Subject: Remote-controlled robot cat, new item for next season

Hello,

We sell toys through a large retail chain that reopens our prices every year. We need a remote-controlled robot cat for children from three years up, 100,000 a year. It sits at the cheap end of the shelf, so cost comes first after safety.

The cat moves forward and backward and steers left and right on hard indoor floors, at 0.2 m/s or more. It should turn round inside a half-metre circle. Its eyes light up separately, it makes sounds, and it reacts to a hand on its head. The child also poses it by hand: the head turns at least 30 degrees to each side, each leg swings at least 15 degrees each way from the body, and both stay where they are put. Children will force everything that moves, and that must not break anything.

It runs on 6 V from ordinary AAA cells and should drive for half an hour on a set. The cells may be reached only with a tool. The handset is a separate order and transmits at 2.4 GHz.

The carton allows 230 mm long, 160 mm wide and 270 mm high, in any pose. With cells the cat should weigh no more than 600 g. Anything a child can grip must withstand the toy standard's pull of 70 N.

The factory moulds plastic toys and assembles them by hand. Its tools open in a straight line, and we can pay for one side slide in the whole set. The line works with screwdrivers, so please keep soldering there to a minimum.

Regards,
Purchasing

# The design

**What the floor and the child ask**

I design for a mass of 0.5 kg, so a weight of 4.9 N. Three cases size the parts: driving and turning on a hard floor, a child forcing a wheel or leg, and a 70 N pull on anything that can be gripped.

**1. Drive the two hind paws**

- Walking legs would need a crank in each leg, and the same legs must be posed by hand. Wheels in the paws avoid that.
- Two motors, one in each hind paw, steer by running at different speeds.
- Motors beside the cells do not fit. The rump is 47 mm wide inside and the battery bay takes 24.4 mm, which leaves 11 mm a side for a motor 15.1 mm thick.
- The front paws carry plain 24 mm rollers on 2 mm pins. Swivelling castors would turn more freely but add a pivot and a fork to each paw.
- The rollers stand 15.5 mm ahead of the shoulder axis. With the centre of mass estimated 33 mm behind that axis and a wheelbase of 114 mm, the tyres carry (33 + 15.5) / 114 = 43 % of the weight. Rollers under the shoulders would leave them a third.

**2. Lay the motor along the paw**

- A 130-size motor with its shaft is 25 + 2.3 + 9.5 = 36.8 mm long. The rear paw is 33 mm wide inside, so the motor lies lengthwise and a crown gear turns the drive through 90 degrees.
- Ratio: 32/8 × 32/9 × 30/9 = 47.4. At about 8,000 rpm under load, the 28 mm tyre runs at 169 rpm, or 0.25 m/s.
- Torque: 0.7 mN m × 47.4 × 0.65 = 21.6 mN m a wheel. With tyre friction of 0.8, a tyre slips at 0.8 × 0.43 × 4.9 / 2 × 14 = 12 mN m, so the motor spins the tyre before it stalls.
- In a screwed nylon case, the crown and middle gears run on steel pins and the output gear in a bore of the lid. The case also straps the motor, which keeps the gear centres independent of the paw shells.

**3. Let a forced wheel ratchet**

A spring of about 8 N holds the wheel hub on eight ramps of the output gear. They let go at about 33 mN m, above the running torque. Anything above that stays out of the gear teeth.

**4. Give each leg a click and a hollow pivot**

- Friction alone would not return both hips to the same angle, and the wheels need that to meet the floor squarely. A sprung steel pin therefore drops into three notches, 15 degrees apart. The middle one is the driving stance, and the outer ones hold the swing that the brief asks for. Notches every 10 degrees would hold a leg at 10 and 20, but not at 15.
- A hip must resist traction and floor load: 0.84 N × 96 mm + 1.1 N × 26 mm = 0.11 N m. The 10 N spring on 45 degree flanks gives 10 N × 15 mm = 0.15 N m without friction, and an estimated 0.25 with it.
- A tab between moulded stops ends the swing at 20 degrees and protects the wires.
- Full round heels, 24 mm behind the shoulder axis, would let the two paws of one side touch after about 25 of the 30 degrees between them. The front heels therefore reach only 16 mm, which costs most of their round shape. With both legs at 15 degrees toward each other, the heel lies 16 × 0.966 + 73 × 0.259 = 34.4 mm behind the shoulder axis and the rear toes 72.8 - 17 × 0.966 - 77.5 × 0.259 = 36.3 mm, so about 2 mm stays free.
- The pivot's slot is 12.6 × 5.2 mm. A five-pin plug of 11.9 × 4.5 mm passes, so leads arrive finished and nothing is soldered at a joint.
- The knees are rigid. A hinge there would add four joints and gain nothing that the brief asks for.

**5. Lean the neck forward**

The neck axis leans 19 degrees, so turning the head also tilts it. It uses the same pivot as the legs. A head needs no fixed stance, so a 3 mm rubber ring squeezed to 2.5 mm holds it by friction. Stops allow 40 degrees each way.

**6. Stack the cells two over two**

Four cells in a row are 42 mm wide. Low in the rump only about 39 mm is free between the walls. Two over two needs 21.2 mm. The door has two hooks in front and an M2.5 screw in a brass insert behind. A small rubber ring keeps the screw with the door.

**7. Split the torso through the leg axes**

A left and right split would mean fitting each pivot from inside the body. With the seam through the axes, four finished legs drop into open half bores, and the upper torso closes over them. Six screws from below hold it.

**8. Keep the tail on**

The tail is the easiest thing to grip. Its soft root snaps through a 6 × 7 mm hole, and a 4.2 × 19 mm screw driven in from inside fills it. The screw's 8 mm head cannot follow it out. About 11 mm of full thread lies beyond the skin: 70 / (π × 4.2 × 11) = 0.5 MPa in the soft plastic.

**9. Light, touch and sound**

A black baffle gives each eye its own light box. A copper foil under the crown senses a hand through the shell. A 27 mm speaker faces down through holes in the chest.

**Making it**

- Shells, rings and trim: ABS, injection moulded, with 2 mm main walls and draft for a straight pull. Seams are stepped, and openings lie on them where possible.
- Pivots, rollers, crown and output gears: acetal, for low friction. Middle gears, wheel hubs and gear cases: nylon.
- Eyes: milky polycarbonate. Tyres and tail: TPE. The tail's deep core takes the one side slide.
- Battery contacts: stamped spring steel, nickel plated. Axles and click pins: cold headed. Springs: coiled. Circuit boards: FR4.
- Bought: motors with pinions, speaker, switch, pins, screws, door insert, connectors, rubber rings, foam pad, ribbon, foil and cells.

**Wiring**

- Motors, speaker and head plug into the main board. Switch, battery tags and touch foil are soldered.
- The battery has a 2.5 mm pitch connector and the others 2 mm, so the cells cannot be plugged onto a motor output.
- The neck leads have a loop, so the back can be lifted off.

**Assembly and service**

1. Build each drive in its inner case half, then screw on the lid with the wheel.
2. Fit disc and running gear to the outer paw. Screw on the outer thigh, lay in the motor lead of a hind leg, and close the leg.
3. Pass the plug through ring and pivot, and screw the pivot on.
4. Fit the tail and its screw to the upper torso. Build the face, close the head, and screw it to the upper torso through collar, rubber ring and pivot.
5. Fit contacts, switch, speaker and board to the lower torso.
6. Add badge, click springs and pins, then the legs. Plug in, test and close.
7. Fit cells and door. Six torso screws open the cat for repair.

**Check against the brief**

- Carton, 230 × 160 × 270 mm: met. Length is about 195 mm, or 204 with the legs splayed; width 141 over the front paw discs; height about 240 at worst.
- Mass: estimated at about 0.5 kg; to be weighed.
- Speed: 0.25 m/s calculated on fresh cells; to be tested, also on part-used ones. The 0.2 m/s asked needs about 0.2 / 0.25 × 6 = 4.8 V, or 1.2 V a cell, and alkaline cells under load fall below that well before they are empty. A faster motor winding or a lower gear ratio must make up for it.
- Turning circle: about 330 mm swept when the cat pivots between its tyres; to be tested. The rollers must skid sideways, which works up to a roller friction of about 0.8 × 0.43 × 49.5 / (0.57 × 114) = 0.26. On a rougher floor the rear swings round instead.
- Head 40 degrees each way, 30 asked: met. Legs 15 degrees each way: met by calculation, also for two paws of one side swung toward each other, with about 2 mm between them; to be tested, since play in the clicks takes part of that. One leg alone reaches 20, but two swung toward each other touch before both do. Between its notches only friction holds a leg, too little to carry the cat, so there it misses staying where it is put. The pivots need finer notches, unless the buyer agrees to three positions; that is open. Holding force: to be tested.
- Half an hour: two motors at 0.2 A and 0.07 A of electronics use 0.24 Ah; to be tested with sound.
- Forced wheels, legs and head: clutch, clicks and neck ring yield, but the end stops do not. The pivot tabs and the torso's stops must still be worked out for a child's force; to be tested.
- 70 N pull: to be tested on tail, ears and legs, and on head, nose, paw discs and wheels. Only the tail has a sum so far; the screws, pegs and press fits of the others need theirs.
- Cells behind a screw, 6 V supply, 2.4 GHz receiver, separate eyes, touch and sound: provided for, though the boards' chips and lamps aren't in the model yet; the circuits are to be tested.
- One side slide: met, as only the tail's core needs one.
- Soldering on the line: six joints remain, at the battery tags, the switch and the touch foil's lead.
- Cost: not costed. The 61 screws and the mirrored leg shells are the first places to look.

Still to be asked of the buyer: the cat drives properly only in the middle notches, because a posed paw may stand on its sole, and the brief names no such limit.

Trade-offs I accept: moves are timed without feedback, so they drift. Motor and speaker plugs can be swapped, which the test before closing must catch.

design.py (build123d, millimetres) builds the pieces and their assembly, and ends with product, the parts list, where each made piece names the folder of its shop programs. Its other words: bodies: what moves as one, the first standing still; joins: how the copies of a body hold; joints: a tree, each at 0 in the pose drawn; stops: copies that meet at the end of a range; couples: gears, screws, belts and cables; followers: pushed along until they touch; rolls: how it runs on the floor; springs: their two ends; cables: drawn only; order: each copy with the way it comes from, and how far; show: about six seconds of the product at work; along: threaded on before the wire is fixed; yearly: how many are made in a year; spec: the ratings, loads, sizes and flows of such a product; drives: what moves each axis. Part 1 of 3:

FILE: design.py
"""Remote-controlled robot cat: wheels in the rear paws, legs and head posed by hand, lit eyes, touch and sound."""

import functools
import math
from itertools import accumulate
from types import SimpleNamespace

from build123d import *


# Mouldings
WALL = 2.0
RIB = 1.2
DRAFT, PIN_DRAFT = 1.0, 0.6
PLAY, LEAD_IN = 0.15, 0.4
LIP_H, LIP_SET, REBATE_SET = 1.2, 1.05, 0.95  # stepped seam: height, and how far lip and rebate lie under the skin
LINE_W, LINE_DEPTH = 0.8, 0.4  # panel lines
FAR = 150  # a tool that reaches through everything

# Skins. A row is one section: (height, front, back, half width, fullness in front, fullness behind, widest at, tilt, toe crease).
HEAD_SEAM, HEAD_LEVEL = -8, 11
HEAD_ROWS = [
    (-4.5, -11, -5, 3, 2, 2, HEAD_SEAM, 0),
    (-0.5, -27.5, 13, 22, 2, 2, HEAD_SEAM, 0.13),
    (6, -38.5, 25, 38, 2, 2, HEAD_SEAM, 0.15),
    (13.5, -45.5, 31, 48.5, 1.9, 2, HEAD_SEAM, 0.12),
    (21.5, -49, 34.5, 54.5, 1.75, 2, HEAD_SEAM, 0.1),
    (25, -46, 35.5, 53.5, 1.75, 2, HEAD_SEAM, 0.09),
    (29.5, -42.5, 36.5, 50, 1.8, 2.1, HEAD_SEAM, 0.08),
    (42, -42.5, 38, 48, 1.9, 2.2, HEAD_SEAM, 0.04),
    (57, -40.5, 35.5, 44.5, 1.95, 2.2, HEAD_SEAM, 0.02),
    (71.5, -32.5, 26.5, 36.5, 1.95, 2.1, HEAD_SEAM, 0.01),
    (83.5, -21.5, 11, 22.5, 2, 2, HEAD_SEAM, 0),
    (88, -15, -0.5, 10.5, 2, 2, HEAD_SEAM, 0),
    (89, -9.5, -6.5, 2, 2, 2, HEAD_SEAM, 0),
]
CHEST_ROWS = [
    (-38, 3, 9, 3, 2, 2, 6, 0),
    (-35.5, -10, 24, 13, 2, 2, 6, 0),
    (-27, -24, 38, 23.5, 2.2, 2.2, 5, 0.01),
    (-14, -33, 47.5, 30.5, 2.3, 2.3, 4, 0.03),
    (0, -36.5, 51, 33, 2.3, 2.3, 3, 0.05),
    (13.5, -36, 48, 32, 2.3, 2.3, 2, 0.12),
    (26, -35, 36, 29.5, 2.2, 2.2, -2, 0.24),
    (33.5, -34.5, 19.5, 25.5, 2, 2, -7.5, 0.27),
    (38, -34, 13.5, 24.5, 2, 2, -10.5, 0.27),
    (43, -33.5, 12, 24, 2, 2, -11, 0.27),
]
RUMP_ROWS = [
    (-29.5, 57, 63, 3, 2, 2, 60, 0),
    (-28.5, 30, 87, 14, 2.5, 2.5, 60, 0),
    (-23.5, 20, 100, 21.5, 2.6, 2.5, 64, 0),
    (-12, 16, 107.5, 24.5, 2.6, 2.5, 66, 0),
    (0, 15, 110, 25.5, 2.6, 2.5, 66, 0),
    (13.5, 18, 108.5, 24.5, 2.5, 2.4, 68, 0),
    (24, 30, 102.5, 20, 2.3, 2.2, 70, 0),
    (30, 52, 91, 10.5, 2, 2, 72, 0),
    (31.5, 70, 76, 2, 2, 2, 73, 0),
]
FRONT_THIGH_ROWS = [
    (-6, -21, 43, 20.5, 2, 1.6, 1, 0),
    (0, -23, 45, 22, 2, 1.6, 1, 0),
    (6, -21.5, 44, 20.5, 2, 1.6, 1.5, 0),
    (11, -17.5, 41, 16.5, 2, 1.7, 2.5, 0),
    (15, -10, 30, 10, 2, 1.9, 4, 0),
    (16.2, -2.5, 18, 5.2, 2, 2, 6, 0),
    (16.5, 5, 9, 1.2, 2, 2, 7, 0),
]
REAR_THIGH_ROWS = [
    (-6, -20.5, 51, 21, 2, 1.6, 3, 0),
    (0, -22.5, 53, 22.5, 2, 1.6, 3, 0),
    (6, -21, 52, 22, 2, 1.6, 3.5, 0),
    (11, -17, 48, 20, 2, 1.7, 4.5, 0),
    (15, -10.5, 34, 14, 2, 1.9, 6, 0),
    (16.6, -2.5, 21, 7.2, 2, 2, 7, 0),
    (17, 6, 10, 1.4, 2, 2, 8, 0),
]
FRONT_PAW_ROWS = [
    (0.5, -18, 0, 8, 2.2, 2.2, -9, 0, 0.6),
    (3, -27, 7, 14, 2.4, 2.3, -10, -0.02, 1.5),
    (7, -38.5, 12, 18, 2.4, 2.4, -11, -0.06, 2.4),
    (18, -39, 14.5, 19, 2.4, 2.5, -11.5, -0.03, 1.4),
    (29, -34.5, 15, 18, 2.4, 2.5, -10.5, -0.02, 0.8),
    (37, -27, 15, 16, 2.4, 2.5, -7, -0.02, 0),
    (43, -17.5, 16.5, 13.5, 2.5, 2.6, -1.5, -0.02, 0),
    (48, -9, 19.5, 11.5, 2.7, 2.7, 4, -0.02, 0),
    (55, -6.5, 22.5, 11, 2.8, 2.8, 7, 0, 0),
    (67, -4.5, 26.5, 10.5, 2.8, 2.8, 10, 0, 0),
]
REAR_PAW_ROWS = [
    (0.5, 14, 26, 7, 2.2, 2.2, 20, 0, 0),
    (3.5, 7, 33.5, 13, 2.4, 2.4, 18.5, 0, 0),
    (10, -4, 39.5, 17, 2.4, 2.6, 16, -0.06, 0.6),
    (18, -17, 42, 18.5, 2.4, 2.7, 13, -0.02, 1.2),
    (30, -17.5, 42, 18.5, 2.4, 2.7, 13.5, 0, 0.9),
    (40, -13.5, 40, 16, 2.4, 2.7, 16, 0, 0),
    (47, -3, 39.5, 13.5, 2.5, 2.7, 21, 0, 0),
    (51.5, 8.5, 40, 12, 2.6, 2.7, 25, 0, 0),
    (58, 13.5, 40.5, 11.5, 2.8, 2.8, 27, 0, 0),
    (77, 17, 42, 11, 2.8, 2.8, 29.5, 0, 0),
]
TAIL_ROWS = [
    (0, -5.5, 5.5, 5, 2, 2, 0, 0),
    (8, -5, 5, 4.8, 2, 2, 0, 0),
    (14, -4.5, 5.5, 4.8, 2, 2, 0.5, 0),
    (19, -7, 7.5, 5.5, 2, 2, 0, 0),
    (24, -9, 9, 6, 2, 2, 0, 0),
    (31, -5.5, 7, 4, 2, 2, 1, 0),
    (36, -5.5, 4, 3, 2, 2, -1, 0),
    (40, -8, -1.5, 2, 2, 2, -4.5, 0),
    (42, -7.5, -5.5, 0.8, 2, 2, -6.5, 0),
]
ROUND_TURNS = [*range(0, 180, 12)]  # where a section is sampled, in degrees from its back
TOE_TURNS = [0, 15, 30, 45, 60, 75, 90, 104, 116, 125, 131, 135, 139, 145, 154, 166]
TOE_CREASE = 135

# Tapping screws and their bosses
SHELL_SCREW = SimpleNamespace(d=2.6, length=8, head=4.9, high=2.15, pilot=2.1, clear=2.9, boss=5.2)
SMALL_SCREW = SimpleNamespace(d=2.2, length=6.5, head=4.2, high=1.8, pilot=1.75, clear=2.5, boss=4.4)
TAIL_SCREW = SimpleNamespace(d=4.2, length=19, head=8, high=3.5)  # it fills the tail's neck and barb, and its head cannot pass the hole
WELL_D, WELL_TUBE, WELL_FLOOR = 5.5, 8.2, 1.7

# Torso. Its origin is the middle of the shoulder axis, and its seam is z = 0.
SHOULDER_H, BACK_RISE, HIP_Y = 91, 4, 73
SHOULDER_X, HIP_X = 34, 26
BARREL_R, BARREL_FLARE, BARREL_DEPTH = 23, 24, 16
SEAM_DIP = [(-33, -2.5), (-28, 0)]  # the seam drops toward the badge's corners
NECK_AT, NECK_LEAN, NECK_TURN, NECK_RANGE = (0, -10.5, 38), 15, 30, 40
COLLAR_SINK, COLLAR_H, NAPE_GAP = 1.5, 7.5, 0.5  # the head turns so far clear of the torso
BADGE = [(11, 19.5), (16, -2.5), (7.5, -11)]
BADGE_PROUD, BADGE_FLANGE, BADGE_BACK = 0.4, 1.6, 1.4
BADGE_RIBS = [(-30, -26, -6, -22), (-30.7, -28, 15, 31)]  # front, back, tip, root
BADGE_RIB_X = 5
THROAT_LINE, THROAT_DEPTH = [(18, 23.7), (15, 22.6), (11, 21.8), (0, 21.3)], 0.2
CHEST_LINE = [(15, 9), (19.2, 8.6), (22, 7.3), (24.5, 4.9), (26.6, 2.4)]  # from the badge toward the seam
TORSO_SCREWS = [(22.5, -15.5, 9), (18.5, 53, -1), (11.5, 93.5, 4)]  # x, y, height of the joint
TAIL_AT, TAIL_RISE = (0, 104.5, 19), 41
TAIL_NECK, TAIL_BARB, TAIL_BARB_H, TAIL_CORE, TAIL_CORE_L = (6, 7), 0.7, 3, 2.8, 27

# The pivot of neck, shoulders and hips
PIVOT_D, PIVOT_BORE, PIVOT_FLANGE, PIVOT_T, PIVOT_TAB_R, PIVOT_SCREW_R = 20, 17, 28, 3, 18, 6.3
PLUG_WAY, KEY_H, KEY_CORNERS = (12.6, 5.2), 3, (2, 0.4)  # a JST PHR-5 plug, 11.9 x 4.5, passes through the hollow key; its unlike ends fit the limb one way only
RING_D, RING_H, LEG_PLAY = 44, 4, 0.4  # a leg's flange runs free behind the wall
PIVOT_L = RING_H + WALL + LEG_PLAY
O_CORD, O_GAP = 3, 2.5  # the neck's ring, 50 Shore A and greased: squeezed 17 %, and 4 % at the worst sizes
COLLAR_HUB = PIVOT_L - WALL - O_GAP
LEG_RANGE, TAB_FLANK, LEG_STOP_T = 20, 10, 3.6  # the tab's flanks pass so far from the axis, and lie flat on a leg's stops
NECK_STOP_D, NECK_STOP_RIB, NECK_STOP_AT = 6.4, 1.5, (12.5, 3.45)  # along the flank, and off it

# The click under each leg's pivot: a sprung pin in V-notches, of which the middle one is the driving stance
# 10 N on greased flanks of 45 degrees hold 0.25 N m; weight and wheelspin ask 0.11 of a hip.
CLICK_STEP, NOTCH_DEPTH = 15, 1.1
CLICK_D, CLICK_LAND, CLICK_STEM, CLICK_PLAY = 3, 0.6, (1.8, 3.5), (0.1, 0.25)  # the play at the floor of its pocket, and at the mouth
CLICK_IN, CLICK_SEAT, CLICK_WIRE, CLICK_COILS, CLICK_FREE = 4.1, 21.4, 0.5, 6.5, 7.5  # the spring stands so far behind the torso's side, and so far under the axis
CLICK_AT = PIVOT_FLANGE / 2 - NOTCH_DEPTH + CLICK_D / math.sqrt(2)  # and the middle of the pin's nose so far
CLICK_FITTED = CLICK_SEAT - CLICK_AT - CLICK_LAND

# Battery bay for four IEC R03 (AAA) cells, 10.5 x 44.5 at most, two over two
CELL_D, CELL_L, CELL_PITCH = 10.3, 44.3, 10.5
BELLY_Z, DOOR_T, BAY_Y, BAY_L, BAY_WALL = -30, 1.8, 59.5, 50, 1.6
BAY_MOUTH = BELLY_Z + DOOR_T
BAY_HALF, BAY_ROOF = CELL_PITCH + 0.1, BAY_MOUTH + 2 * CELL_PITCH + 0.3
BAY_FRONT, BAY_BACK = BAY_Y - BAY_L / 2, BAY_Y + BAY_L / 2
CELL_Z = [BAY_MOUTH + CELL_PITCH * (k + 0.5) + 0.1 for k in (0, 1)]
DOOR_HALF, DOOR_FRONT, DOOR_BACK, DOOR_SCREW_Y, DOOR_CUP, DOOR_SINK = 12, 30.8, 86.5, 91.5, 8.4, 2.3
HOOK_X, HOOK_W, HOOK_REACH, HOOK_ROOT, HOOK_T = 6, 8, 1.6, 2, 1.6  # each hook bears 100 N
INSERT_Z, INSERT_D, INSERT_H, KEEPER = BELLY_Z + DOOR_SINK + 4.2, 3.5, 4, (2.5, 1)  # the keeper is an O-ring 2 x 1, stretched over the screw
PLINTH, PLINTH_H = (15.3, 28, 89.5), 16
CONTACT_T, CONTACT_W, CONTACT_R, CONTACT_SLOT, CROSS_TOP = 0.2, 9, 0.8, 1, 4.4
TONGUE_W, TONGUE_ROOT, TONGUE_GAP = (4.6, 2.2), -4.25, 0.5  # wide at the root, narrow at the crest
TONGUE_BEND, TONGUE_RETURN, TONGUE_TIP, TONGUE_FREE = 30, 85, 0.8, 10  # free, the crest stands 0.8 higher: with the give of the plate, about 2 N on a cell
TAG_W, TAG_RISE, TAG_FOLD, TAG_L, TAG_HOLE = 3, BAY_ROOF + BAY_WALL - 0.2 - CELL_Z[1], 120, 3.2, 1.2  # every contact has a tag that is folded over the bay's wall after fitting
UPRIGHT_TAG_L = 1.6  # it takes no lead
CROSS_TAG_W, CROSS_WINDOW = 2, 3  # that of the cross contact is cut from its middle, and goes through a window
RIBBON_W, RIBBON_T, RIBBON_END = 10, 0.1, 16

# Speaker, switch and main board
SPEAKER_D, SPEAKER_H, SPEAKER_Z, MAGNET_D = 27, 5, -30.5, 13
PAD_D, PAD_T = 12, 2
CLAMP_Z, CLAMP_T, CLAMP_SCREW_Y = SPEAKER_Z + SPEAKER_H + 0.7 * PAD_T, 1.8, 19.5  # it squeezes the foam pad by 30 %
SWITCH_AT, SWITCH_BODY, SWITCH_HOLES, SWITCH_KNOB, SWITCH_TRAVEL, SWITCH_PLATE = (0, 25.6, -24.8), (11.5, 5.8, 5), 15, (3, 3, 11), 3, 0.4
BOARD_T, MAIN_AT, MAIN_SIZE, MAIN_HOLES = 1.6, (0, 8, -13), (42, 39), (17.5, 16)
# JST headers and plugs; the middle of a header lies off its row of pins. Only the battery has an XH plug, which is too thick for any PH header
PH = SimpleNamespace(name="PH", style="K", pitch=2, ends=3.9, deep=4.5, off=0.55, wall=0.5, floor=1.5, high=6, mated=8)
XH = SimpleNamespace(name="XH", style="A", pitch=2.5, ends=4.9, deep=5.75, off=0.525, wall=0.85, floor=2.3, high=7, mated=9.8)
PLUG_TIGHT, WIRE_D = 0.02, 0.9  # 28 AWG
MAIN_SOCKETS = {"battery": (XH, 2, 0, 16.7), "left motor": (PH, 2, 9.5, 16.2), "right motor": (PH, 2, -9.5, 16.2), "speaker": (PH, 2, -9.5, -16.2), "head": (PH, 5, 5, -16.2)}  # series, pins, x, y

# Head. Its pieces are drawn as seen from the front: x across, y up, z forward from the seam.
VISOR = [(0, 57.3), (3.5, 57.9), (6.8, 59.9), (10.2, 64), (14.3, 66.8), (21, 67.8), (28, 66), (34, 62), (38.5, 55.5), (40.3, 47), (39, 38), (34, 31.8), (27.5, 29.4), (20, 29.6), (13, 32), (7, 35), (0, 36.2)]
VISOR_BEVEL, VISOR_FLANGE, VISOR_BACK, VISOR_FOOT, EYE_FRONT, EYE_BACK = 2.6, 1.8, 3.6, 12.5, 0.8, 4.8
BAR_EYE = [(-20.2, 55.5), (-20.2, 40.7)]
WINK_EYE = [(22.7, 56.3), (15, 45.3), (21.7, 39.7)]
BAR_EYE_W, WINK_EYE_W = 10, 7.5
NOSE, NOSE_R, NOSE_PROUD, NOSE_Y, NOSE_SEAT = [(0, 10), (9, 19.8), (0, 20.7), (-9, 19.8)], 2.1, 0.8, 17, 32
NOSE_RIM, NOSE_RIM_H = 1.4, 0.5
WHISKERS = [[(48.2, 20.5), (47.9, 18.2), (47.2, 16)], [(50.3, 21), (50, 19.4), (49.5, 17.8)]]
EAR_RIM = [(49, 41.5), (54, 54), (57.8, 68), (60, 82), (60.2, 92), (57.5, 97.3), (52, 98.5), (42, 96.5), (28, 91.7), (17, 86), (14.5, 79.5), (21, 70.5), (29, 60.5), (36, 48.5), (43, 40.5)]
EAR_FLOOR = [(44.5, 58), (46.3, 62.5), (47.7, 70), (48.9, 79), (49.4, 84.5), (48.5, 87.2), (46, 87.5), (41, 85.4), (34, 82.4), (28.5, 79.5), (28, 76.5), (32, 73), (36, 68), (39.5, 62), (42, 58)]
EAR_FRONT, EAR_BACK, EAR_DISH, EAR_EDGE = 3.6, -2.6, 0.3, 3.6
EAR_PEGS, EAR_PEG_D = [(21, 75.5), (38.5, 52)], 2.6
EAR_CENTRE, EAR_CENTRE_T, EAR_CENTRE_PEG = [(48, 86.5), (30.5, 79.3), (39, 72.3), (45.3, 61.8)], 1.4, (42, 78)
EAR_BEAD, EAR_BEAD_H = 1, 1.1  # the raised frame round the centre
HEAD_SCREWS = [(31, 19, 6), (7, 72, 2)]  # x, y, depth of the joint
BAFFLE_Z, BAFFLE_T, BAFFLE_SCREWS = 13, 2, [(0, 65), (0, 28)]
LAMP_AT, LAMP_SIZE, LAMP_R = (19.5, 48), (20, 28), 6  # the light box behind each eye
EYE_BOARD_Z, EYE_BOARD_SIZE, EYE_BOARD_SCREW, EYE_SOCKET, FOIL_PAD = 9, (52, 22), 7, (0, 0), (-12, 8.5)
POST_D, BRIM_Y, BRIM_HALF, BRIM_WING, BRIM_RIB_X = 23.5, 17, 15, (20, 8), 15.5
FOIL_W, FOIL_Z, FOIL_T, FOIL_TAG = 30, (4, 16), 0.2, (-12, 84, 6.5)  # 15 long on the slope of the forehead

# Legs. Their pieces are drawn as seen from the left: x back, y up, z outward from their seam.
THIGH_BACK, PAW_OUT, KNEE_GAP, KNEE_BEVEL = 4, 6.5, 0.3, 6
TENON_W, TENON_H, TENON_WALL, TENON_WEB, TENON_END = 13, 9.5, 1.8, 2.8, 4.5  # the thigh's tongue in the shin
KNEE_BOSS_D, KNEE_SOCKET = 6, 1.2  # the tongue sits on a ribbed boss and is screwed to it
DISC_D, DISC_H, DISC_SEAT, DISC_FLOOR = 28, 7, 15, 1.8
SOLE, SOLE_DRAFT = 2.1, 1.5  # how far the paws clear the floor
HEEL_AT, HEEL_R, HEEL_HALF = (2, 18), 14, 8  # far enough in that the paws of one side clear each other, both at 15 degrees
TOE_NOTCH, TOE_NOTCH_Z = [(-29, 9), (-41, 2), (-21, -2)], 6.2  # under the crease between the front toes
SHIN_FACET, SHIN_FOLD = [(14.5, 58, 7.5), (19, 52, 11.5), (9.5, 51, 6.5)], [(6.5, 50.3, 5), (12, 47.2, 13.5), (18, 48.2, 11.5)]  # two planes, on the rear shin and the instep under it
ROLLER_D, ROLLER_W, ROLLER_WEB, ROLLER_X, ROLLER_PIN = 24, 7, 1.6, -15.5, (2, 16)  # well forward, so that the driven tyres carry 43 % of the weight
LEGS = {
    "front": SimpleNamespace(
        x=SHOULDER_X, y=0, z=SHOULDER_H, lean=15, thigh=FRONT_THIGH_ROWS, paw=FRONT_PAW_ROWS, disc=(-8.7, 18.4),
        knee=[(-40, 62), (-2, 60), (8.5, 55), (19, 61.5), (45, 62.5)], peg=(7, 48.5), tenon_lean=0,
        thigh_screws=[(0, -15), (0, 22)], paw_screws=[(-32.8, 11.5, 0), (17, 54.2, -3)],
        lines=[[(13.5, -9.5), (8.5, -14.8), (1.5, -17), (-4, -16.3), (-8, -14)], [(16, -2), (15.5, 6.7), (13.3, 15.4), (10.5, 20), (6, 21.6), (0.5, 21.9)], [(8, 19.4), (5, 19.9), (1.8, 20.2)], [(13, 23.5), (7, 25.5), (0.9, 26), (-5.5, 23.7)], [(3.3, 28.7), (0.3, 32.5), (-5, 29.5)], [(3.1, 28.5), (1, 27.8), (-1.2, 27.1)]],
    ),
    "rear": SimpleNamespace(
        x=HIP_X, y=HIP_Y * math.cos(math.radians(BACK_RISE)), z=SHOULDER_H + HIP_Y * math.sin(math.radians(BACK_RISE)), lean=33, thigh=REAR_THIGH_ROWS, paw=REAR_PAW_ROWS, disc=(13, 24),
        knee=[(-40, 61), (12, 58.5), (22, 58.5), (35, 70.5), (60, 72)], peg=(26.5, 53.5), tenon_lean=25,
        thigh_screws=[(0, -15), (0, 27)], paw_screws=[(1.5, 13, 0), (35.5, 61.5, -3)],
        lines=[[(17.5, -3.5), (11.5, -12.3), (2.8, -16), (-7.4, -14), (-14.5, -7.3), (-17.5, -0.6)], [(18.5, 4), (16.7, 16), (11.5, 27.5), (4.9, 32.9), (-6, 37)], [(10.5, 25.5), (7.2, 29), (2.4, 30.7)]],
    ),
}

# The drive in each rear paw: 8:32, 9:32 and 9:30 in module 0.5, so 47.4 to 1
MODULE, BACKLASH, SHIFT, RUN = 0.5, 0.06, 0.35, 0.15  # RUN: the play of a bore on its pin
MOTOR_TEETH, CROWN_TEETH, PINION_TEETH, MIDDLE_TEETH, OUTPUT_TEETH = 8, 32, 9, 32, 30
WHEEL_D, WHEEL_X, DRIVE_Z = 28, 26, -1.5
MIDDLE_WAY, CROWN_WAY, MOTOR_WAY = 80, 94, 192  # directions from axle to middle gear, on to the crown gear, on to the motor
MOTOR_D, MOTOR_FLATS, MOTOR_L, MOTOR_FACE, MOTOR_BOSS, MOTOR_TAIL, SHAFT_D, SHAFT_L = 20.1, 15.1, 25, 12.8, 6.15, 2.3, 2, 9.5  # FA-130
MOTOR_PLAY, MOTOR_ROOM = 0.15, 0.5  # in the case, where crush ribs take it up, and in the paw
CASE_ROOM, CASE_WALL, STRAP_START, CRADLE_END, CASE_SCREWS = 4.4, 1.3, 18, 24, [(14, -13.2), (21, 13.2)]
CASE_PEG_D, CASE_PEG_H, DOWEL_D, DOWEL_H = 4.2, {1: 2, -1: 3.8}, 2, 3.5  # the pegs of the outer and of the inner half
GEAR_PIN, PIN_Z, PIN_TIGHT, PIN_CLEAR = (1.5, 14), -8.6, 0.03, 0.05  # pressed into the inner half, and clear in the outer
CROWN_BACK, CROWN_ROOT, CROWN_TIP, CROWN_IN, CROWN_OUT = -4.25, -2.8, -1.7, 7.8, 9
CROWN_FLOAT = 0.05  # behind its hub, and behind its rim at the pinion: the contact ratio stays 1.2
MIDDLE_Z, MIDDLE_TOP, OUTPUT_Z = (-1.2, 0.8), 3.85, (1.3, 3.7)
GATE_D, GATE_SINK, GATE_R = 2.4, 0.5, 4.2  # the dimple in a gear's web in which it is gated
AXLE_D, AXLE_TIP, AXLE_Z, AXLE_STEP, AXLE_HEAD = 3, 2, (-6.5, 13.3), 2.2, (6.5, 0.9)  # it yields at 320 N on a wheel
JOURNAL_D, CLUTCH_Z, CLUTCH_TEETH, CLUTCH_H = 8, 7.7, 8, 0.6
HUB_D, HUB_Z, HUB_WEB, HUB_SLEEVE, TYRE_Z, TYRE_KEYS = 23, 6.7, 9.7, 5, (7.7, 13.4), 6
SPRING_D, SPRING_WIRE, SPRING_COILS, SPRING_FREE = 6.4, 0.55, 2.25, 7.5


def polar(length, way, start=(0, 0)):
    return (start[0] + length * math.cos(math.radians(way)), start[1] + length * math.sin(math.radians(way)))


def slope(degrees):
    return math.tan(math.radians(degrees))


AXLE_AT = (WHEEL_X, WHEEL_D / 2)
MIDDLE_AT = polar(MODULE * (PINION_TEETH + OUTPUT_TEETH) / 2, MIDDLE_WAY, AXLE_AT)
CROWN_AT = polar(MODULE * (PINION_TEETH + MIDDLE_TEETH) / 2, CROWN_WAY, MIDDLE_AT)
MOTOR_LINE = Pos(*CROWN_AT) * Rot(0, 0, MOTOR_WAY)  # x runs from the crown gear along the motor
CASE_SCREWS_AT = [tuple((MOTOR_LINE * Pos(*at)).position)[:2] for at in CASE_SCREWS]
DOWELS_AT = [polar(11, 195, AXLE_AT), polar(12, 60, CROWN_AT)]
CASE_FACE = CASE_ROOM + CASE_WALL

LEG_ROOTS = [(side, x, y) for x, y in ((SHOULDER_X, 0), (HIP_X, HIP_Y)) for side in (1, -1)]
CLICKS_AT = [(side * (x - CLICK_IN), y) for side, x, y in LEG_ROOTS]
NECK_IN_TORSO = Pos(NECK_AT) * Rot(NECK_LEAN, 0, 0)
NECK_IN_HEAD = Pos(0, 0, HEAD_SEAM) * Rot(NECK_LEAN + BACK_RISE - 90, 0, 0)
POST_FOOT = COLLAR_HUB - COLLAR_SINK
TAIL_IN_TORSO = Pos(TAIL_AT) * Rot(TAIL_RISE - 90, 0, 0)
HEAD_PLANE = Plane((0, 0, HEAD_SEAM), x_dir=(1, 0, 0), z_dir=(0, 1, 0))
PAW_PLANE = Plane((0, 0, 0), x_dir=(0, 0, 1), z_dir=(0, 1, 0))


def eased(rows, count):
    """Rows at even steps, on curves that pass through the given ones and never overshoot them."""
    rows = [(*row, 0)[:9] for row in rows]
    steps = [math.hypot(b[0] - a[0], max(abs(v - u) for u, v in zip(a[1:4], b[1:4]))) for a, b in zip(rows, rows[1:])]
    rates = [[(v - u) / h for u, v in zip(a, b)] for a, b, h in zip(rows, rows[1:], steps)]
    slopes = [rates[0], *([2 * p * q / (p + q) if p * q > 0 else 0 for p, q in zip(a, b)] for a, b in zip(rates, rates[1:])), rates[-1]]
    runs, out = [0, *accumulate(steps)], []
    for i in range(count):
        s = i * runs[-1] / (count - 1)
        k = min(sum(run < s for run in runs[1:]), len(steps) - 1)
        t, h = (s - runs[k]) / steps[k], steps[k]
        out.append([(1 + 2 * t) * (1 - t) ** 2 * a + t * (1 - t) ** 2 * h * p + t * t * (3 - 2 * t) * b + t * t * (t - 1) * h * q for a, b, p, q in zip(rows[k], rows[k + 1], slopes[k], slopes[k + 1])])
    return out


def spot(row, turn, level):
    """The point of a section that lies so many degrees round from its back. Its tilt fades out within level of its widest line."""
    height, front, back, half, full_front, full_back, widest, tilt, crease = row
    c, s = math.cos(math.radians(turn)), math.sin(math.radians(turn))
    n = (full_front + full_back) / 2 + (full_back - full_front) / 2 * math.tanh(3 * c)
    r = (abs(c) ** n + abs(s) ** n) ** (-1 / n) * (1 - crease / half * math.exp(-abs(math.degrees(math.acos(c)) - TOE_CREASE) / 9))
    middle = (front + back) / 2
    y = middle + (back - front) / 2 * r * c + (widest - middle) * (1 - (r * c) ** 2)
    return Vector(half * r * s, y, height + tilt * (y - widest) * (1 - level**2 / ((y - widest) ** 2 + level**2) if level else 1))


def ring_through(points, turns, creased):
    """One section: a closed curve, or two that meet in the creases between the toes."""
    if not creased:
        return Wire([Edge.make_spline(points, periodic=True, parameters=[*turns, turns[0] + 360])])
    a, b = turns.index(360 + TOE_CREASE), turns.index(720 - TOE_CREASE)
    toe = Edge.make_spline(points[a:b + 1], parameters=turns[a:b + 1])
    return Wire([toe, Edge.make_spline(points[b:] + points[:a + 1], parameters=[*(turn - 360 for turn in turns[b:]), *turns[:a + 1]])])


def lofted(rows, under=0.0, count=24, turns=ROUND_TURNS, at=Plane.XY, level=0):
    """A smooth solid through the rows, or the one that lies so far under its skin."""
    creased = turns is TOE_TURNS and not under
    turns = [*turns, 180, *(360 - turn for turn in turns[:0:-1])]
    turns = [*turns[-2:], *(360 + turn for turn in turns[:-2])]
    rows, sections, on = eased(rows, count), [], functools.partial(spot, level=level)
    for k, row in enumerate(rows):
        below, above = rows[max(k - 1, 0)], rows[min(k + 1, count - 1)]
        points = [on(row, turn) - (on(above, turn) - on(below, turn)).cross(on(row, turn + 6) - on(row, turn - 6)).normalized() * under for turn in turns]
        if k in (0, count - 1):
            cap = sum(p.Z - row[7] * p.Y for p in points) / len(points)
            points = [Vector(p.X, p.Y, cap + row[7] * p.Y) for p in points]
        sections.append(ring_through([at.from_local_coords(p) for p in points], turns, creased))
    return Solid.make_loft(sections)


# ---------------------------------------------------------------- shapes that many pieces use


def both(points):
    """Each point and its mirror image across x = 0."""
    return [(side * x, *rest) for x, *rest in points for side in (1, -1)]


def whole(half):
    """The outline of which the right half is given."""
    return [*half, *((-x, y) for x, y in half[::-1] if x)]


def grown(points, by):
    """The points of a closed outline, each moved outward."""
    ring = [Vector(p) for p in points]
    sense = math.copysign(1, sum(a.cross(b).Z for a, b in zip(ring, ring[1:] + ring[:1])))
    ways = [((p - a).normalized() + (b - p).normalized()).normalized() for a, p, b in zip(ring[-1:] + ring[:-1], ring, ring[1:] + ring[:1])]
    return [(p.X + sense * by * way.Y, p.Y - sense * by * way.X) for p, way in zip(ring, ways)]


def loop(points, heights, like=None):
    """A smooth closed curve through the points; curves made like one outline loft into each other."""
    like = like or points
    heights = heights if isinstance(heights, list) else [heights] * len(points)
    runs = [0, *accumulate(math.dist(a, b) ** 0.8 for a, b in zip(like, like[1:] + like[:1]))]
    return Wire([Edge.make_spline([Vector(*p, z) for p, z in zip(points, heights)], periodic=True, parameters=runs)])


def prism(points, by=0.0):
    return Solid.extrude(Face(loop(grown(points, by), 0, points)), (0, 0, FAR))


def post(at, d, tip, root, draft=PIN_DRAFT):
    """A round boss or core pin: d across at its tip, and thicker toward its root."""
    way = math.copysign(1, root - tip)
    return Solid.make_cone(d / 2, d / 2 + abs(root - tip) * slope(draft), abs(root - tip), Plane((*at[:2], tip), z_dir=(0, 0, way)))


def pin(at, d, z0, z1):
    return Solid.make_cylinder(d / 2, abs(z1 - z0), Plane((*at[:2], min(z0, z1))))


def lead_in(at, d, mouth, way, size=LEAD_IN):
    """The chamfer at the mouth of a bore that runs that way along z."""
    return Solid.make_cone(d / 2 + size + 0.02, d / 2 - 0.1, size + 0.12, Plane((*at[:2], mouth - way * 0.02), z_dir=(0, 0, way)))


def block(xs, ys, tip, root, draft=PIN_DRAFT):
    """A rib, pad or pocket: these sizes at its tip, and larger toward its root."""
    (x0, x1), (y0, y1), g = sorted(xs), sorted(ys), abs(root - tip) * slope(draft)
    way, w, d = math.copysign(1, root - tip), x1 - x0, y1 - y0
    plane = Plane((x0, y1 if way > 0 else y0, tip), x_dir=(1, 0, 0), z_dir=(0, -way, 0))
    return Solid.make_wedge(w, abs(root - tip), d, -g, -g, w + g, d + g, plane)


def about(middle, size):
    return (middle - size / 2, middle + size / 2)


def pilot(at, screw, mouth, floor):
    """The cored hole in which a tapping screw forms its thread."""
    return post(at, screw.pilot + 0.1 - 2 * abs(floor - mouth) * slope(PIN_DRAFT), floor, mouth)


def boss(at, tip, root, screw=SHELL_SCREW):
    """A screw boss, cored down to the wall."""
    return post(at, screw.boss, tip, root).cut(pilot(at, screw, tip, root))


def well(at, joint, root):
    """The hole in which a screw's head sinks, and the way of its shank up to the joint."""
    return post(at, WELL_D, joint - WELL_FLOOR, root).fuse(pin(at, SHELL_SCREW.clear, joint - WELL_FLOOR, joint + 0.5))


def beyond(side, past=0.0):
    """All that lies on the far side of a flat seam, and so far past it."""
    return Solid.make_box(2 * FAR, 2 * FAR, FAR, Plane((-FAR, -FAR, -side * past - FAR * (side > 0))))


def half_shell(skin, side, inside, seam=beyond):
    """The half of a hollow skin on that side of its seam, with its bosses and ribs. The half on the minus side has the lip, the other the rebate."""
    with BuildPart() as air:
        add(seam(side))
        if side < 0:
            add(skin(LIP_SET).cut(seam(side, LIP_H)), mode=Mode.SUBTRACT)
        else:
            add(skin(REBATE_SET) & seam(side, -LIP_H - PLAY))
        add(skin(WALL))
        add(inside, mode=Mode.SUBTRACT)
    with BuildPart() as shell:
        add(skin(0))
        add(air.part, mode=Mode.SUBTRACT)
    return shell.part


def stroke(path):
    """A fine line through the points, with round ends."""
    line, steps = Edge.make_spline([Vector(p) for p in path]), [k / (2 * len(path)) for k in range(2 * len(path) + 1)]
    left, right = ([line @ t + (line % t).cross(Vector(0, 0, side * LINE_W / 2)) for t in steps] for side in (-1, 1))
    ends = [Edge.make_three_point_arc(left[-t], line @ t + (line % t) * (t - 0.5) * LINE_W, right[-t]) for t in (0, 1)]
    return Face(Wire([Edge.make_spline(left), ends[1], Edge.make_spline(right), ends[0]]))


def panel_lines(paths, floor, plane=Plane.XY.offset(2)):
    """The tool that sinks fine lines into a skin, down to the solid under it."""
    with BuildPart() as tool:
        for path in paths:
            with BuildSketch(plane):
                add(stroke(path))
            extrude(amount=FAR, dir=plane.z_dir)
        add(floor, mode=Mode.SUBTRACT)
    return tool.part


def turned(profile):
    """A solid of revolution about z from corners (radius, z)."""
    with BuildPart() as part:
        with BuildSketch(Plane.XZ):
            with BuildLine():
                Polyline(profile, close=True)
            make_face()
        revolve(axis=Axis.Z)
    return part.part


def other_hand(part, plane=Plane.XY):
    with BuildPart() as twin:
        add(part)
        mirror(about=plane, mode=Mode.REPLACE)
    return twin.part


# ---------------------------------------------------------------- head


@functools.cache
def head_skin(under):
    return lofted(HEAD_ROWS, under, 44, at=HEAD_PLANE, level=HEAD_LEVEL)


@functools.cache
def brow(under):
    """The layers behind the visor."""
    return lofted(HEAD_ROWS[5:], under, 18, at=HEAD_PLANE, level=HEAD_LEVEL)


def face_depths(points):
    return [max(hit.Z for hit, _ in head_skin(0).find_intersection_points(Axis((*p, 0), (0, 0, 1)))) for p in points]


def visor_window(by=PLAY):
    """The opening for the visor, with the bevel round it."""
    outline = whole(VISOR)
    land, bevel = grown(outline, by), grown(outline, by + 1.4 * VISOR_BEVEL)
    sunk = [z - REBATE_SET * math.hypot(1, (x / 30) ** 2) for (x, _), z in zip(land, face_depths(land))]
    clear = [z + 0.4 * math.hypot(1, (x / 30) ** 2) for (x, _), z in zip(bevel, face_depths(bevel))]
    return Solid.make_loft([loop(land, 5, outline), loop(land, sunk, outline), loop(bevel, clear, outline), loop(bevel, 60, outline)], ruled=True)


def neck_opening(by=0.0):
    """The way of the collar into the underside of the head."""
    r = RING_D / 2 + 0.5 + by
    with BuildPart() as tool:
        with BuildSketch(Plane.XZ.offset(10)):
            with BuildLine():
                ThreePointArc((r, 0), (0, r + HEAD_SEAM + 0.7), (-r, 0))
                Polyline((-r, 0), (0.2 - r, HEAD_SEAM + 0.7))
                ThreePointArc((0.2 - r, HEAD_SEAM + 0.7), (0, HEAD_SEAM + 0.9 - r), (r - 0.2, HEAD_SEAM + 0.7))
                Polyline((r - 0.2, HEAD_SEAM + 0.7), (r, 0))
            make_face()
        extrude(amount=-21.5 - by)
    return tool.part


@functools.cache
def ear_body(by, dished=True):
    """The left ear without its holes, or its seat in the head if grown."""
    rim = lambda out, z: loop(grown(EAR_RIM, out + by), z, EAR_RIM)
    with BuildPart() as ear:
        add(Solid.make_loft([loop(EAR_FLOOR, EAR_BACK - by, EAR_RIM), rim(-0.7, -0.7 - by), rim(0, 0), rim(-0.15, EAR_FRONT - 1.3), rim(-0.55, EAR_FRONT - 0.4 + by), rim(-1.4, EAR_FRONT + by)], ruled=True))
        if dished:
            add(Solid.make_loft([loop(EAR_FLOOR, EAR_DISH + by, EAR_RIM), loop(grown(EAR_RIM, 0.3 - EAR_EDGE), EAR_FRONT + by + 0.2, EAR_RIM)], ruled=True), mode=Mode.SUBTRACT)
    return ear.part


def ear_seats(by, dished):
    return [ear_body(by, dished), ear_body(by, dished).mirror(Plane.YZ)]


def nose_prism(by):
    with BuildPart() as tool:
        with BuildSketch(Plane.XY.offset(NOSE_SEAT)) as outline:
            Polygon(*NOSE, align=None)
            fillet(outline.vertices(), NOSE_R)
            if by:
                offset(amount=by)
        extrude(amount=20)
    return tool.part


def brim_ribs(side):
    """Two channel ribs, each with a slot that takes a wing of the neck post's brim. The brim's edges lean forward with the neck."""
    top, reach = BRIM_Y + WALL + 5, WALL * slope(NECK_LEAN + BACK_RISE) * (side > 0)
    with BuildPart() as ribs:
        for x in (BRIM_RIB_X, -BRIM_RIB_X):
            add(block((x, x + math.copysign(RIB, x)), (BRIM_Y - 4.5, top), side * 0.1, side * 50))
            add([block((x + math.copysign(0.3, x), x + math.copysign(6, x)), about(y, RIB), side * 4, side * 50) for y in (top - 0.9, BRIM_Y - 3.6)])
        add(block((-FAR, FAR), (BRIM_Y - 0.05, BRIM_Y + WALL + 0.05), side * (BRIM_WING[1] + reach + PLAY), -side), mode=Mode.SUBTRACT)
    return ribs.part


def face_without_ears():
    nose_at = (0, NOSE_Y)
    with BuildPart() as inside:
        add([boss(at, at[2], 45) for at in both(HEAD_SCREWS)])
        add([boss(at, BAFFLE_Z + BAFFLE_T, 45, SMALL_SCREW) for at in BAFFLE_SCREWS])
        add(post(nose_at, SMALL_SCREW.boss + 2.8, NOSE_SEAT - 1.6, 45))
        add(brim_ribs(1))
    with BuildPart() as shell:
        add(half_shell(head_skin, 1, inside.part))
        add((nose_prism(NOSE_RIM) & head_skin(0).moved(Pos(0, 0, NOSE_RIM_H))).cut(head_skin(LIP_SET)))
        add([visor_window(), neck_opening()], mode=Mode.SUBTRACT)
        add(nose_prism(PLAY).cut(head_skin(REBATE_SET)), mode=Mode.SUBTRACT)
        add([post(nose_at, SMALL_SCREW.boss + 0.2, NOSE_SEAT, 45), pin(nose_at, SMALL_SCREW.clear, 25, NOSE_SEAT)], mode=Mode.SUBTRACT)
        add(panel_lines([[(side * x, y) for x, y in line] for line in WHISKERS for side in (1, -1)], head_skin(LINE_DEPTH)), mode=Mode.SUBTRACT)
    return shell.part


def make_face_shell():
    with BuildPart() as shell:
        add(face_without_ears())
        add(ear_seats(PLAY, True), mode=Mode.SUBTRACT)
    return shell.part


def make_rear_head_shell():
    with BuildPart() as inside:
        add([post(at, WELL_TUBE, at[2], -50) for at in both(HEAD_SCREWS)])
        add([post(at, EAR_PEG_D + 1.2, EAR_BACK, -45) for at in both(EAR_PEGS)])
        add(brim_ribs(-1))
    with BuildPart() as shell:
        add(half_shell(head_skin, -1, inside.part))
        add([neck_opening(), *ear_seats(PLAY, False)], mode=Mode.SUBTRACT)
        add([well(at, at[2], -55) for at in both(HEAD_SCREWS)], mode=Mode.SUBTRACT)
        add(pin((0, 0), 2 * RING_D, -5, NAPE_GAP).moved(NECK_IN_HEAD), mode=Mode.SUBTRACT)
        add([post(at, EAR_PEG_D - 0.2, EAR_FRONT - 0.5, EAR_BACK - 1) for at in both(EAR_PEGS)])
    return shell.part


def ear_triangle(inset):
    """The outside of the frame round the ear's centre, or what lies so far inside it."""
    with BuildSketch() as outline:
        with BuildLine():
            Polyline(EAR_CENTRE[3], EAR_CENTRE[0], EAR_CENTRE[1])
            ThreePointArc(EAR_CENTRE[1:])
        make_face()
        if inset:
            offset(amount=-inset, kind=Kind.INTERSECTION)
        fillet(outline.vertices(), 1.7 - inset)
    return outline.sketch


@functools.cache
def make_left_ear():
    with BuildPart() as ear:
        add(ear_body(0))
        with BuildSketch(Plane.XY.offset(EAR_DISH - 0.5)):
            add(ear_triangle(0))
            add(ear_triangle(EAR_BEAD), mode=Mode.SUBTRACT)
        extrude(amount=EAR_BEAD_H + 0.5, dir=(0, 0, 1))
        add([post(at, EAR_PEG_D, EAR_FRONT + 1, EAR_BACK - 1) for at in EAR_PEGS], mode=Mode.SUBTRACT)
        add(pin(EAR_CENTRE_PEG, EAR_PEG_D + 0.1, EAR_DISH - 1.7, EAR_FRONT), mode=Mode.SUBTRACT)
    return ear.part


def make_right_ear():
    return other_hand(make_left_ear(), Plane.YZ)


def make_left_ear_centre():
    with BuildPart() as centre:
        with BuildSketch(Plane.XY.offset(EAR_DISH)):
            add(ear_triangle(EAR_BEAD + 0.1))
        extrude(amount=EAR_CENTRE_T, dir=(0, 0, 1))
        fillet(centre.faces().sort_by(Axis.Z)[-1].edges(), 0.3)
        add(pin(EAR_CENTRE_PEG, EAR_PEG_D, EAR_DISH - 1.5, EAR_DISH))
    return centre.part


def make_right_ear_centre():
    return other_hand(make_left_ear_centre(), Plane.YZ)


def eye_prism(path, width, draft=0.0):
    with BuildPart() as tool:
        with BuildSketch(Plane.XY.offset(BAFFLE_Z + 6)):
            for a, b in zip(path, path[1:]):
                SlotCenterPoint(((a[0] + b[0]) / 2, (a[1] + b[1]) / 2), b, width)
        extrude(amount=20, taper=draft)
    return tool.part


def make_visor():
    with BuildPart() as visor:
        add(prism(whole(VISOR)) & head_skin(REBATE_SET))
        add(prism(whole(VISOR), VISOR_FLANGE) & head_skin(WALL).moved(Pos(0, 0, -0.08)))
        add([brow(VISOR_BACK), beyond(1, -VISOR_FOOT)], mode=Mode.SUBTRACT)
        add([eye_prism(BAR_EYE, BAR_EYE_W + 2 * PLAY), eye_prism(WINK_EYE, WINK_EYE_W + 2 * PLAY)], mode=Mode.SUBTRACT)
    return visor.part


def eye(path, width):
    """A milky lens that fills its window in the visor, on a flange that the baffle presses on."""
    with BuildPart() as lens:
        with BuildSketch(Plane.XY.offset(BAFFLE_Z)):
            with Locations((math.copysign(LAMP_AT[0], path[0][0]), LAMP_AT[1])):
                RectangleRounded(*LAMP_SIZE, LAMP_R)
        extrude(amount=25, taper=PIN_DRAFT)
        add(brow(VISOR_BACK).moved(Pos(0, 0, -0.03)), mode=Mode.INTERSECT)
        add(eye_prism(path, width + 0.15, PIN_DRAFT) & brow(EYE_FRONT))
        add(brow(EYE_BACK), mode=Mode.SUBTRACT)
        add(eye_prism(path, width - 2.4, PIN_DRAFT) & brow(EYE_FRONT + 1.4), mode=Mode.SUBTRACT)
    return lens.part


def make_bar_eye():
    return eye(BAR_EYE, BAR_EYE_W)


def make_wink_eye():
    return eye(WINK_EYE, WINK_EYE_W)


def make_nose():
    with BuildPart() as nose:
        add(nose_prism(0))
        add(head_skin(REBATE_SET).moved(Pos(0, 0, 0.05)), mode=Mode.SUBTRACT)
        add(post((0, NOSE_Y), SMALL_SCREW.boss, NOSE_SEAT, 45))
        add(head_skin(0).moved(Pos(0, 0, NOSE_PROUD)), mode=Mode.INTERSECT)
        add(pin((0, NOSE_Y), SMALL_SCREW.pilot, NOSE_SEAT, NOSE_SEAT + 7), mode=Mode.SUBTRACT)
    return nose.part


def make_light_baffle():
    lamps, top = both([LAMP_AT]), BAFFLE_Z + BAFFLE_T
    board_screws = [(0, LAMP_AT[1] + side * EYE_BOARD_SCREW) for side in (1, -1)]
    with BuildPart() as boxes:
        with BuildSketch(Plane.XY.offset(top)):
            with Locations(*lamps):
                RectangleRounded(*LAMP_SIZE, LAMP_R)
        extrude(amount=20, taper=PIN_DRAFT)
        add(brow(EYE_BACK).moved(Pos(0, 0, -0.03)), mode=Mode.INTERSECT)
    with BuildPart() as baffle:
        with BuildSketch(Plane.XY.offset(BAFFLE_Z)):
            with Locations((0, LAMP_AT[1])):
                RectangleRounded(2 * LAMP_AT[0] + LAMP_SIZE[0] + 0.8, LAMP_SIZE[1] + 0.8, LAMP_R + 0.4)
            SlotCenterPoint((0, (BAFFLE_SCREWS[0][1] + BAFFLE_SCREWS[1][1]) / 2), BAFFLE_SCREWS[0], 7)
            for _, y in BAFFLE_SCREWS:  # gussets
                Polygon(*whole([(12, LAMP_AT[1] + math.copysign(LAMP_SIZE[1] / 2 - 1, y - LAMP_AT[1])), (3.4, y)])[::1 if y > LAMP_AT[1] else -1], align=None)
        extrude(amount=BAFFLE_T, taper=DRAFT)
        with Locations(*[(*at, top) for at in BAFFLE_SCREWS]):
            Hole(SMALL_SCREW.clear / 2)
        add(boxes.part)
        with BuildSketch(Plane.XY.offset(BAFFLE_Z)):
            with Locations(*lamps):
                RectangleRounded(LAMP_SIZE[0] - 3.2, LAMP_SIZE[1] - 3.2, LAMP_R - 1.6)
        extrude(amount=25, taper=-PIN_DRAFT, mode=Mode.SUBTRACT)
        add([block(about(0, 2 * LAMP_AT[0] - LAMP_SIZE[0] + 1.8), about(y, RIB), top + 7, top - 0.5) for _, y in board_screws])
        add([post(at, SMALL_SCREW.boss, tip, BAFFLE_Z + 0.5) for at in board_screws for tip in (EYE_BOARD_Z + BOARD_T, top + 3)])
        add([pilot(at, SMALL_SCREW, EYE_BOARD_Z + BOARD_T, top + 1.7) for at in board_screws], mode=Mode.SUBTRACT)
    return baffle.part


def make_eye_board():
    with BuildPart() as board:
        with BuildSketch():
            RectangleRounded(*EYE_BOARD_SIZE, 4)
            with Locations((0, EYE_BOARD_SCREW), (0, -EYE_BOARD_SCREW)):
                Circle(SMALL_SCREW.clear / 2, mode=Mode.SUBTRACT)
        extrude(amount=BOARD_T)
    return board.part


def make_touch_foil():
    with BuildPart() as foil:
        add(block(about(0, FOIL_W), (70, 90), *FOIL_Z, 0))
        add(head_skin(WALL), mode=Mode.INTERSECT)
        add(head_skin(WALL).moved(Pos(0, -FOIL_T, 0)), mode=Mode.SUBTRACT)
    return foil.part


def brim_level(rise=0.0):
    """The underside of the neck post's brim, which lies level in the head."""
    return Plane((NECK_IN_HEAD * Pos(0, 0, POST_FOOT)).inverse() * Pos(0, BRIM_Y + rise, 0) * Rot(-90, 0, 0))


def make_neck_post():
    screws = [(PIVOT_SCREW_R, 0), (-PIVOT_SCREW_R, 0)]
    with BuildPart() as neck:
        with BuildSketch(brim_level()):
            Rectangle(2 * (BRIM_RIB_X - 0.3), 2 * BRIM_HALF)
            Rectangle(2 * BRIM_WING[0], 2 * BRIM_WING[1])
        extrude(amount=WALL / brim_level().z_dir.Z, dir=(0, 0, 1))
        add(post((0, 0), POST_D, 0, 30, DRAFT).split(brim_level(1), Keep.BOTTOM))
        add(post((0, 0), POST_D - 3.2, WALL, 30, DRAFT), mode=Mode.SUBTRACT)
        add([post(at, SMALL_SCREW.boss, 6, 1) for at in screws])
        add([pivot_key(PLAY / 2, 0, WALL, 90), *(pin(at, SMALL_SCREW.pilot, 0, 6) for at in screws)], mode=Mode.SUBTRACT)
    return neck.part

# ---------------------------------------------------------------- the five hand-set joints


def red_ring(height, hub):
    """The thrust washer between torso and limb: a dish with a hub that runs on the pivot. Its edge leads the torso's wall in."""
    r, bore = RING_D / 2, PIVOT_D / 2 + 0.1
    with BuildPart() as ring:
        with BuildSketch(Plane.XZ) as section:
            Polygon((bore, LEAD_IN), (bore + LEAD_IN, 0), (r - LEAD_IN, 0), (r, LEAD_IN), (r - height * slope(DRAFT), height), (r - 1.9, height), (r - 2, 1.6), (bore + 1.8, 1.6), (bore + 1.7, hub), (bore + 0.1, hub), align=None)
            fillet(section.vertices().group_by(Axis.Y)[-1].sort_by(Axis.X)[-1], 1.2)
        revolve(axis=Axis.Z)
    return ring.part


def make_leg_ring():
    return red_ring(RING_H, RING_H)


def make_collar():
    return red_ring(COLLAR_H, COLLAR_HUB)


def pivot_key(by, z0, z1, turn=0.0):
    """The key that carries a limb's torque, in line with the tab; grown, its hole in the limb."""
    with BuildPart() as key:
        with BuildSketch(Plane.XY.offset(z0).rotated((0, 0, turn))) as outline:
            Rectangle(*(size + 2 * (RIB + by) for size in PLUG_WAY))
            for end, corner in zip((0, -1), KEY_CORNERS):
                fillet(outline.vertices().group_by(Axis.X)[end], corner + by)
        extrude(amount=z1 - z0)
    return key.part


def plug_way(by=0.0):
    return block(about(0, PLUG_WAY[0] + 2 * by), about(0, PLUG_WAY[1] + 2 * by), KEY_H, -WALL - 0.5)


def make_pivot():
    r, foot = PIVOT_D / 2, -PIVOT_L - PIVOT_T
    root, tip = (TAB_FLANK / math.cos(math.radians(LEG_RANGE)) - x * slope(LEG_RANGE) for x in (0, PIVOT_TAB_R))
    with BuildPart() as pivot:
        with BuildSketch(Plane.XY.offset(foot)):
            Circle(PIVOT_FLANGE / 2)
            Polygon((0, -root), (PIVOT_TAB_R, -tip), (PIVOT_TAB_R, tip), (0, root), align=None)
        extrude(amount=PIVOT_T)
        chamfer(pivot.faces().sort_by(Axis.Z)[-1].edges(), LEAD_IN)
        with BuildSketch(Plane.XY.offset(foot)):
            with PolarLocations(PIVOT_FLANGE / 2, 3, 180 - CLICK_STEP, 3 * CLICK_STEP):
                RegularPolygon(NOTCH_DEPTH, 4)
        extrude(amount=PIVOT_T, mode=Mode.SUBTRACT)
        add([turned([(0, -PIVOT_L), (r, -PIVOT_L), (r - 0.08, -0.4), (r - 0.5, 0), (0, 0)]), pivot_key(0, 0, KEY_H)])
        chamfer(pivot.faces().sort_by(Axis.Z)[-1].edges(), 0.3)
        add([post((0, 0), PIVOT_BORE, -WALL, foot), plug_way()], mode=Mode.SUBTRACT)
        with Locations((0, PIVOT_SCREW_R, 0), (0, -PIVOT_SCREW_R, 0)):
            Hole(SMALL_SCREW.clear / 2)
    return pivot.part


def click_pin_profile():
    """From the tip of its stem to the side of its nose, whose middle is the origin."""
    r, stem, foot = CLICK_D / 2, CLICK_STEM[0] / 2, -CLICK_LAND - CLICK_STEM[1]
    return [(0, foot), (stem - 0.3, foot), (stem, foot + 0.3), (stem, -CLICK_LAND), (r, -CLICK_LAND), (r, 0)]


def make_click_pin():
    r = CLICK_D / 2
    with BuildPart() as click:
        with BuildSketch(Plane.XZ):
            with BuildLine():
                Polyline((0, r), *click_pin_profile())
                CenterArc((0, 0), r, 0, 90)
            make_face()
        revolve(axis=Axis.Z)
    return click.part


def coil(d, wire, length):
    with BuildPart() as spring:
        with BuildSketch():
            Circle(d / 2)
            Circle(d / 2 - wire, mode=Mode.SUBTRACT)
        extrude(amount=length)
    return spring.part


def make_click_spring():
    return coil(CLICK_D, CLICK_WIRE, CLICK_FITTED)


def make_friction_ring():
    with BuildPart() as ring:
        Torus((PIVOT_D + O_CORD) / 2, O_CORD / 2)
    return ring.part


# ---------------------------------------------------------------- torso


@functools.cache
def chest(under):
    return lofted(CHEST_ROWS, under, 26)


def barrel(x, y, under):
    """The boss that carries a pair of legs. Its end faces lean in from the seam."""
    r = BARREL_R - under
    with BuildPart() as pair:
        with BuildSketch(Plane((0, y, 0))):
            flare = [(x + 1, r - slope(BARREL_FLARE)), (x - BARREL_DEPTH, r + BARREL_DEPTH * slope(BARREL_FLARE) * (x / SHOULDER_X) ** 3)]
            Polygon(*whole([(x + 1, 0), *flare]), align=None)
        revolve(axis=Axis((0, y, 0), (1, 0, 0)))
        with BuildSketch(Plane.XZ):
            Polygon(*whole([(x - under - 40 * slope(PIN_DRAFT), -40), (x - under, 0), (x - under - 40 * slope(PIN_DRAFT), 40)]), align=None)
        extrude(amount=FAR, both=True, mode=Mode.INTERSECT)
    return pair.part


@functools.cache
def torso_skin(under):
    with BuildPart() as torso:
        add(chest(under).split(Plane(NECK_IN_TORSO).offset(-COLLAR_SINK - under if under else 0), Keep.BOTTOM))
        add(lofted(RUMP_ROWS, under).split(Plane(TAIL_IN_TORSO).offset(-under), Keep.BOTTOM))
        add([barrel(SHOULDER_X, 0, under), barrel(HIP_X, HIP_Y, under)])
        half, front, back = PLINTH  # the flat round the battery door
        add(block((under - half, half - under), (front + under, back - under), BELLY_Z + under, BELLY_Z + PLINTH_H, 4))
        add(post((0, DOOR_SCREW_Y), DOOR_CUP + 6 - 2 * under, BELLY_Z + under, BELLY_Z + PLINTH_H, 4))
    return torso.part


def torso_seam(side, past=0.0):
    """All that lies on the far side of the torso's seam, and so far past it."""
    with BuildPart() as far:
        with BuildSketch(Plane((0, 0, -side * past), x_dir=(0, 1, 0), z_dir=(1, 0, 0))):
            with BuildLine():
                Spline(*SEAM_DIP, tangents=[(1, 0), (1, 0)])
                Polyline(SEAM_DIP[1], (FAR, 0), (FAR, -side * FAR), (-FAR, -side * FAR), (-FAR, SEAM_DIP[0][1]), SEAM_DIP[0])
            make_face()
        extrude(amount=FAR, both=True)
    return far.part


def badge_prism(by):
    with BuildPart() as tool:
        with BuildSketch(Plane.XY.offset(25)) as outline:
            Polygon(*whole(BADGE[::-1]), align=None)
            offset(amount=by + 10 * slope(DRAFT), kind=Kind.INTERSECTION)
            fillet(outline.vertices(), max(1.2 + by, 0.8))
        extrude(amount=20, taper=DRAFT)
    return tool.part.moved(Rot(90, 0, 0))


def badge_ribs(front, back, tip, root):
    return [block(about(x, RIB), (front, back), tip, root) for x in (BADGE_RIB_X, -BADGE_RIB_X)]


def pivot_holes(by=0.0):
    return [Solid.make_cylinder(PIVOT_D / 2 + PLAY + by, 12, Plane((side * (x - WALL - 1), y, 0), z_dir=(side, 0, 0))) for side, x, y in LEG_ROOTS]


def neck_seat():
    """The recess for the collar and the pivot's hole, both flared so that they leave the mould."""
    r, bore, floor = RING_D / 2 + PLAY, PIVOT_D / 2 + PLAY, -COLLAR_SINK - WALL
    return turned([(0, floor - 0.3), (bore, floor - 0.3), (bore, floor + 0.4), (bore + 0.5, -COLLAR_SINK), (r, -COLLAR_SINK), (r + 0.8, 0.3), (0, 0.3)]).moved(NECK_IN_TORSO)


def tail_hole(by=0.0):
    return block(about(0, TAIL_NECK[0] + by), about(0, TAIL_NECK[1] + by), -WALL - 0.6, 1, 0).moved(TAIL_IN_TORSO)


@functools.cache
def make_upper_torso():
    along, off = NECK_STOP_AT
    x, y = polar(TAB_FLANK + off, 180 + NECK_RANGE - LEG_RANGE, polar(along, 90 + NECK_RANGE - LEG_RANGE))
    stops = [(NECK_IN_TORSO * Pos(side * x, y, POST_FOOT - PIVOT_L - PIVOT_T / 2)).position for side in (1, -1)]
    with BuildPart() as inside:
        add([boss(at, at[2], 45) for at in both(TORSO_SCREWS)])
        add(badge_ribs(*BADGE_RIBS[1]))
        add([post((at.X, at.Y), NECK_STOP_D, at.Z - 2, at.Z + 6).cut(post((at.X, at.Y), 2.8, at.Z + 6, at.Z - 2)) for at in stops])
        add([block((at.X + math.copysign(2.4, at.X), math.copysign(30, at.X)), about(at.Y, NECK_STOP_RIB), at.Z - 1.5, at.Z + 6) for at in stops])
        for side, x, y in LEG_ROOTS:  # stops for the legs
            add([block((side * (x - WALL - LEG_PLAY - PIVOT_T - 0.3), side * (x - 1.2)), (y + way * (TAB_FLANK + 0.07), y + way * (TAB_FLANK + LEG_STOP_T)), 10.5, 29) for way in (1, -1)])
    with BuildPart() as shell:
        add(half_shell(torso_skin, 1, inside.part, torso_seam))
        add([*pivot_holes(), badge_prism(PLAY), neck_seat(), tail_hole()], mode=Mode.SUBTRACT)
        add(panel_lines([whole(THROAT_LINE)], chest(THROAT_DEPTH), Plane.XZ.offset(24)), mode=Mode.SUBTRACT)
        add(panel_lines([[(side * x, z) for x, z in CHEST_LINE] for side in (1, -1)], chest(THROAT_DEPTH).fuse(barrel(SHOULDER_X, 0, THROAT_DEPTH)), Plane.XZ.offset(20)), mode=Mode.SUBTRACT)
    return shell.part


def door_outline(by):
    with BuildSketch() as outline:
        with Locations((0, (DOOR_FRONT + DOOR_BACK) / 2)):
            RectangleRounded(2 * (DOOR_HALF + by), DOOR_BACK - DOOR_FRONT + 2 * by, 1.5 + by)
        SlotCenterPoint((0, DOOR_BACK), (0, DOOR_SCREW_Y), DOOR_CUP + 1 + 2 * by)
    return outline.sketch


def tag_slots(by=0.0):
    """The slots in the bay's roof for the tags of the terminals and the upright contacts."""
    ends = (BAY_FRONT + CONTACT_SLOT / 2, BAY_BACK - CONTACT_SLOT / 2)
    return [(about(x, TAG_W + 0.4 + 2 * by), about(y, CONTACT_SLOT + 2 * by)) for x in (CELL_PITCH / 2, -CELL_PITCH / 2) for y in ends]


def cross_window(by=0.0):
    """The window in the bay's front wall, over whose sill the cross contact's tag is folded."""
    return block(about(0, CROSS_WINDOW + 2 * by), (BAY_FRONT - BAY_WALL - 1, BAY_FRONT - 0.12 + by), CELL_Z[0] + CROSS_FOLD + 0.2 - by, 1)
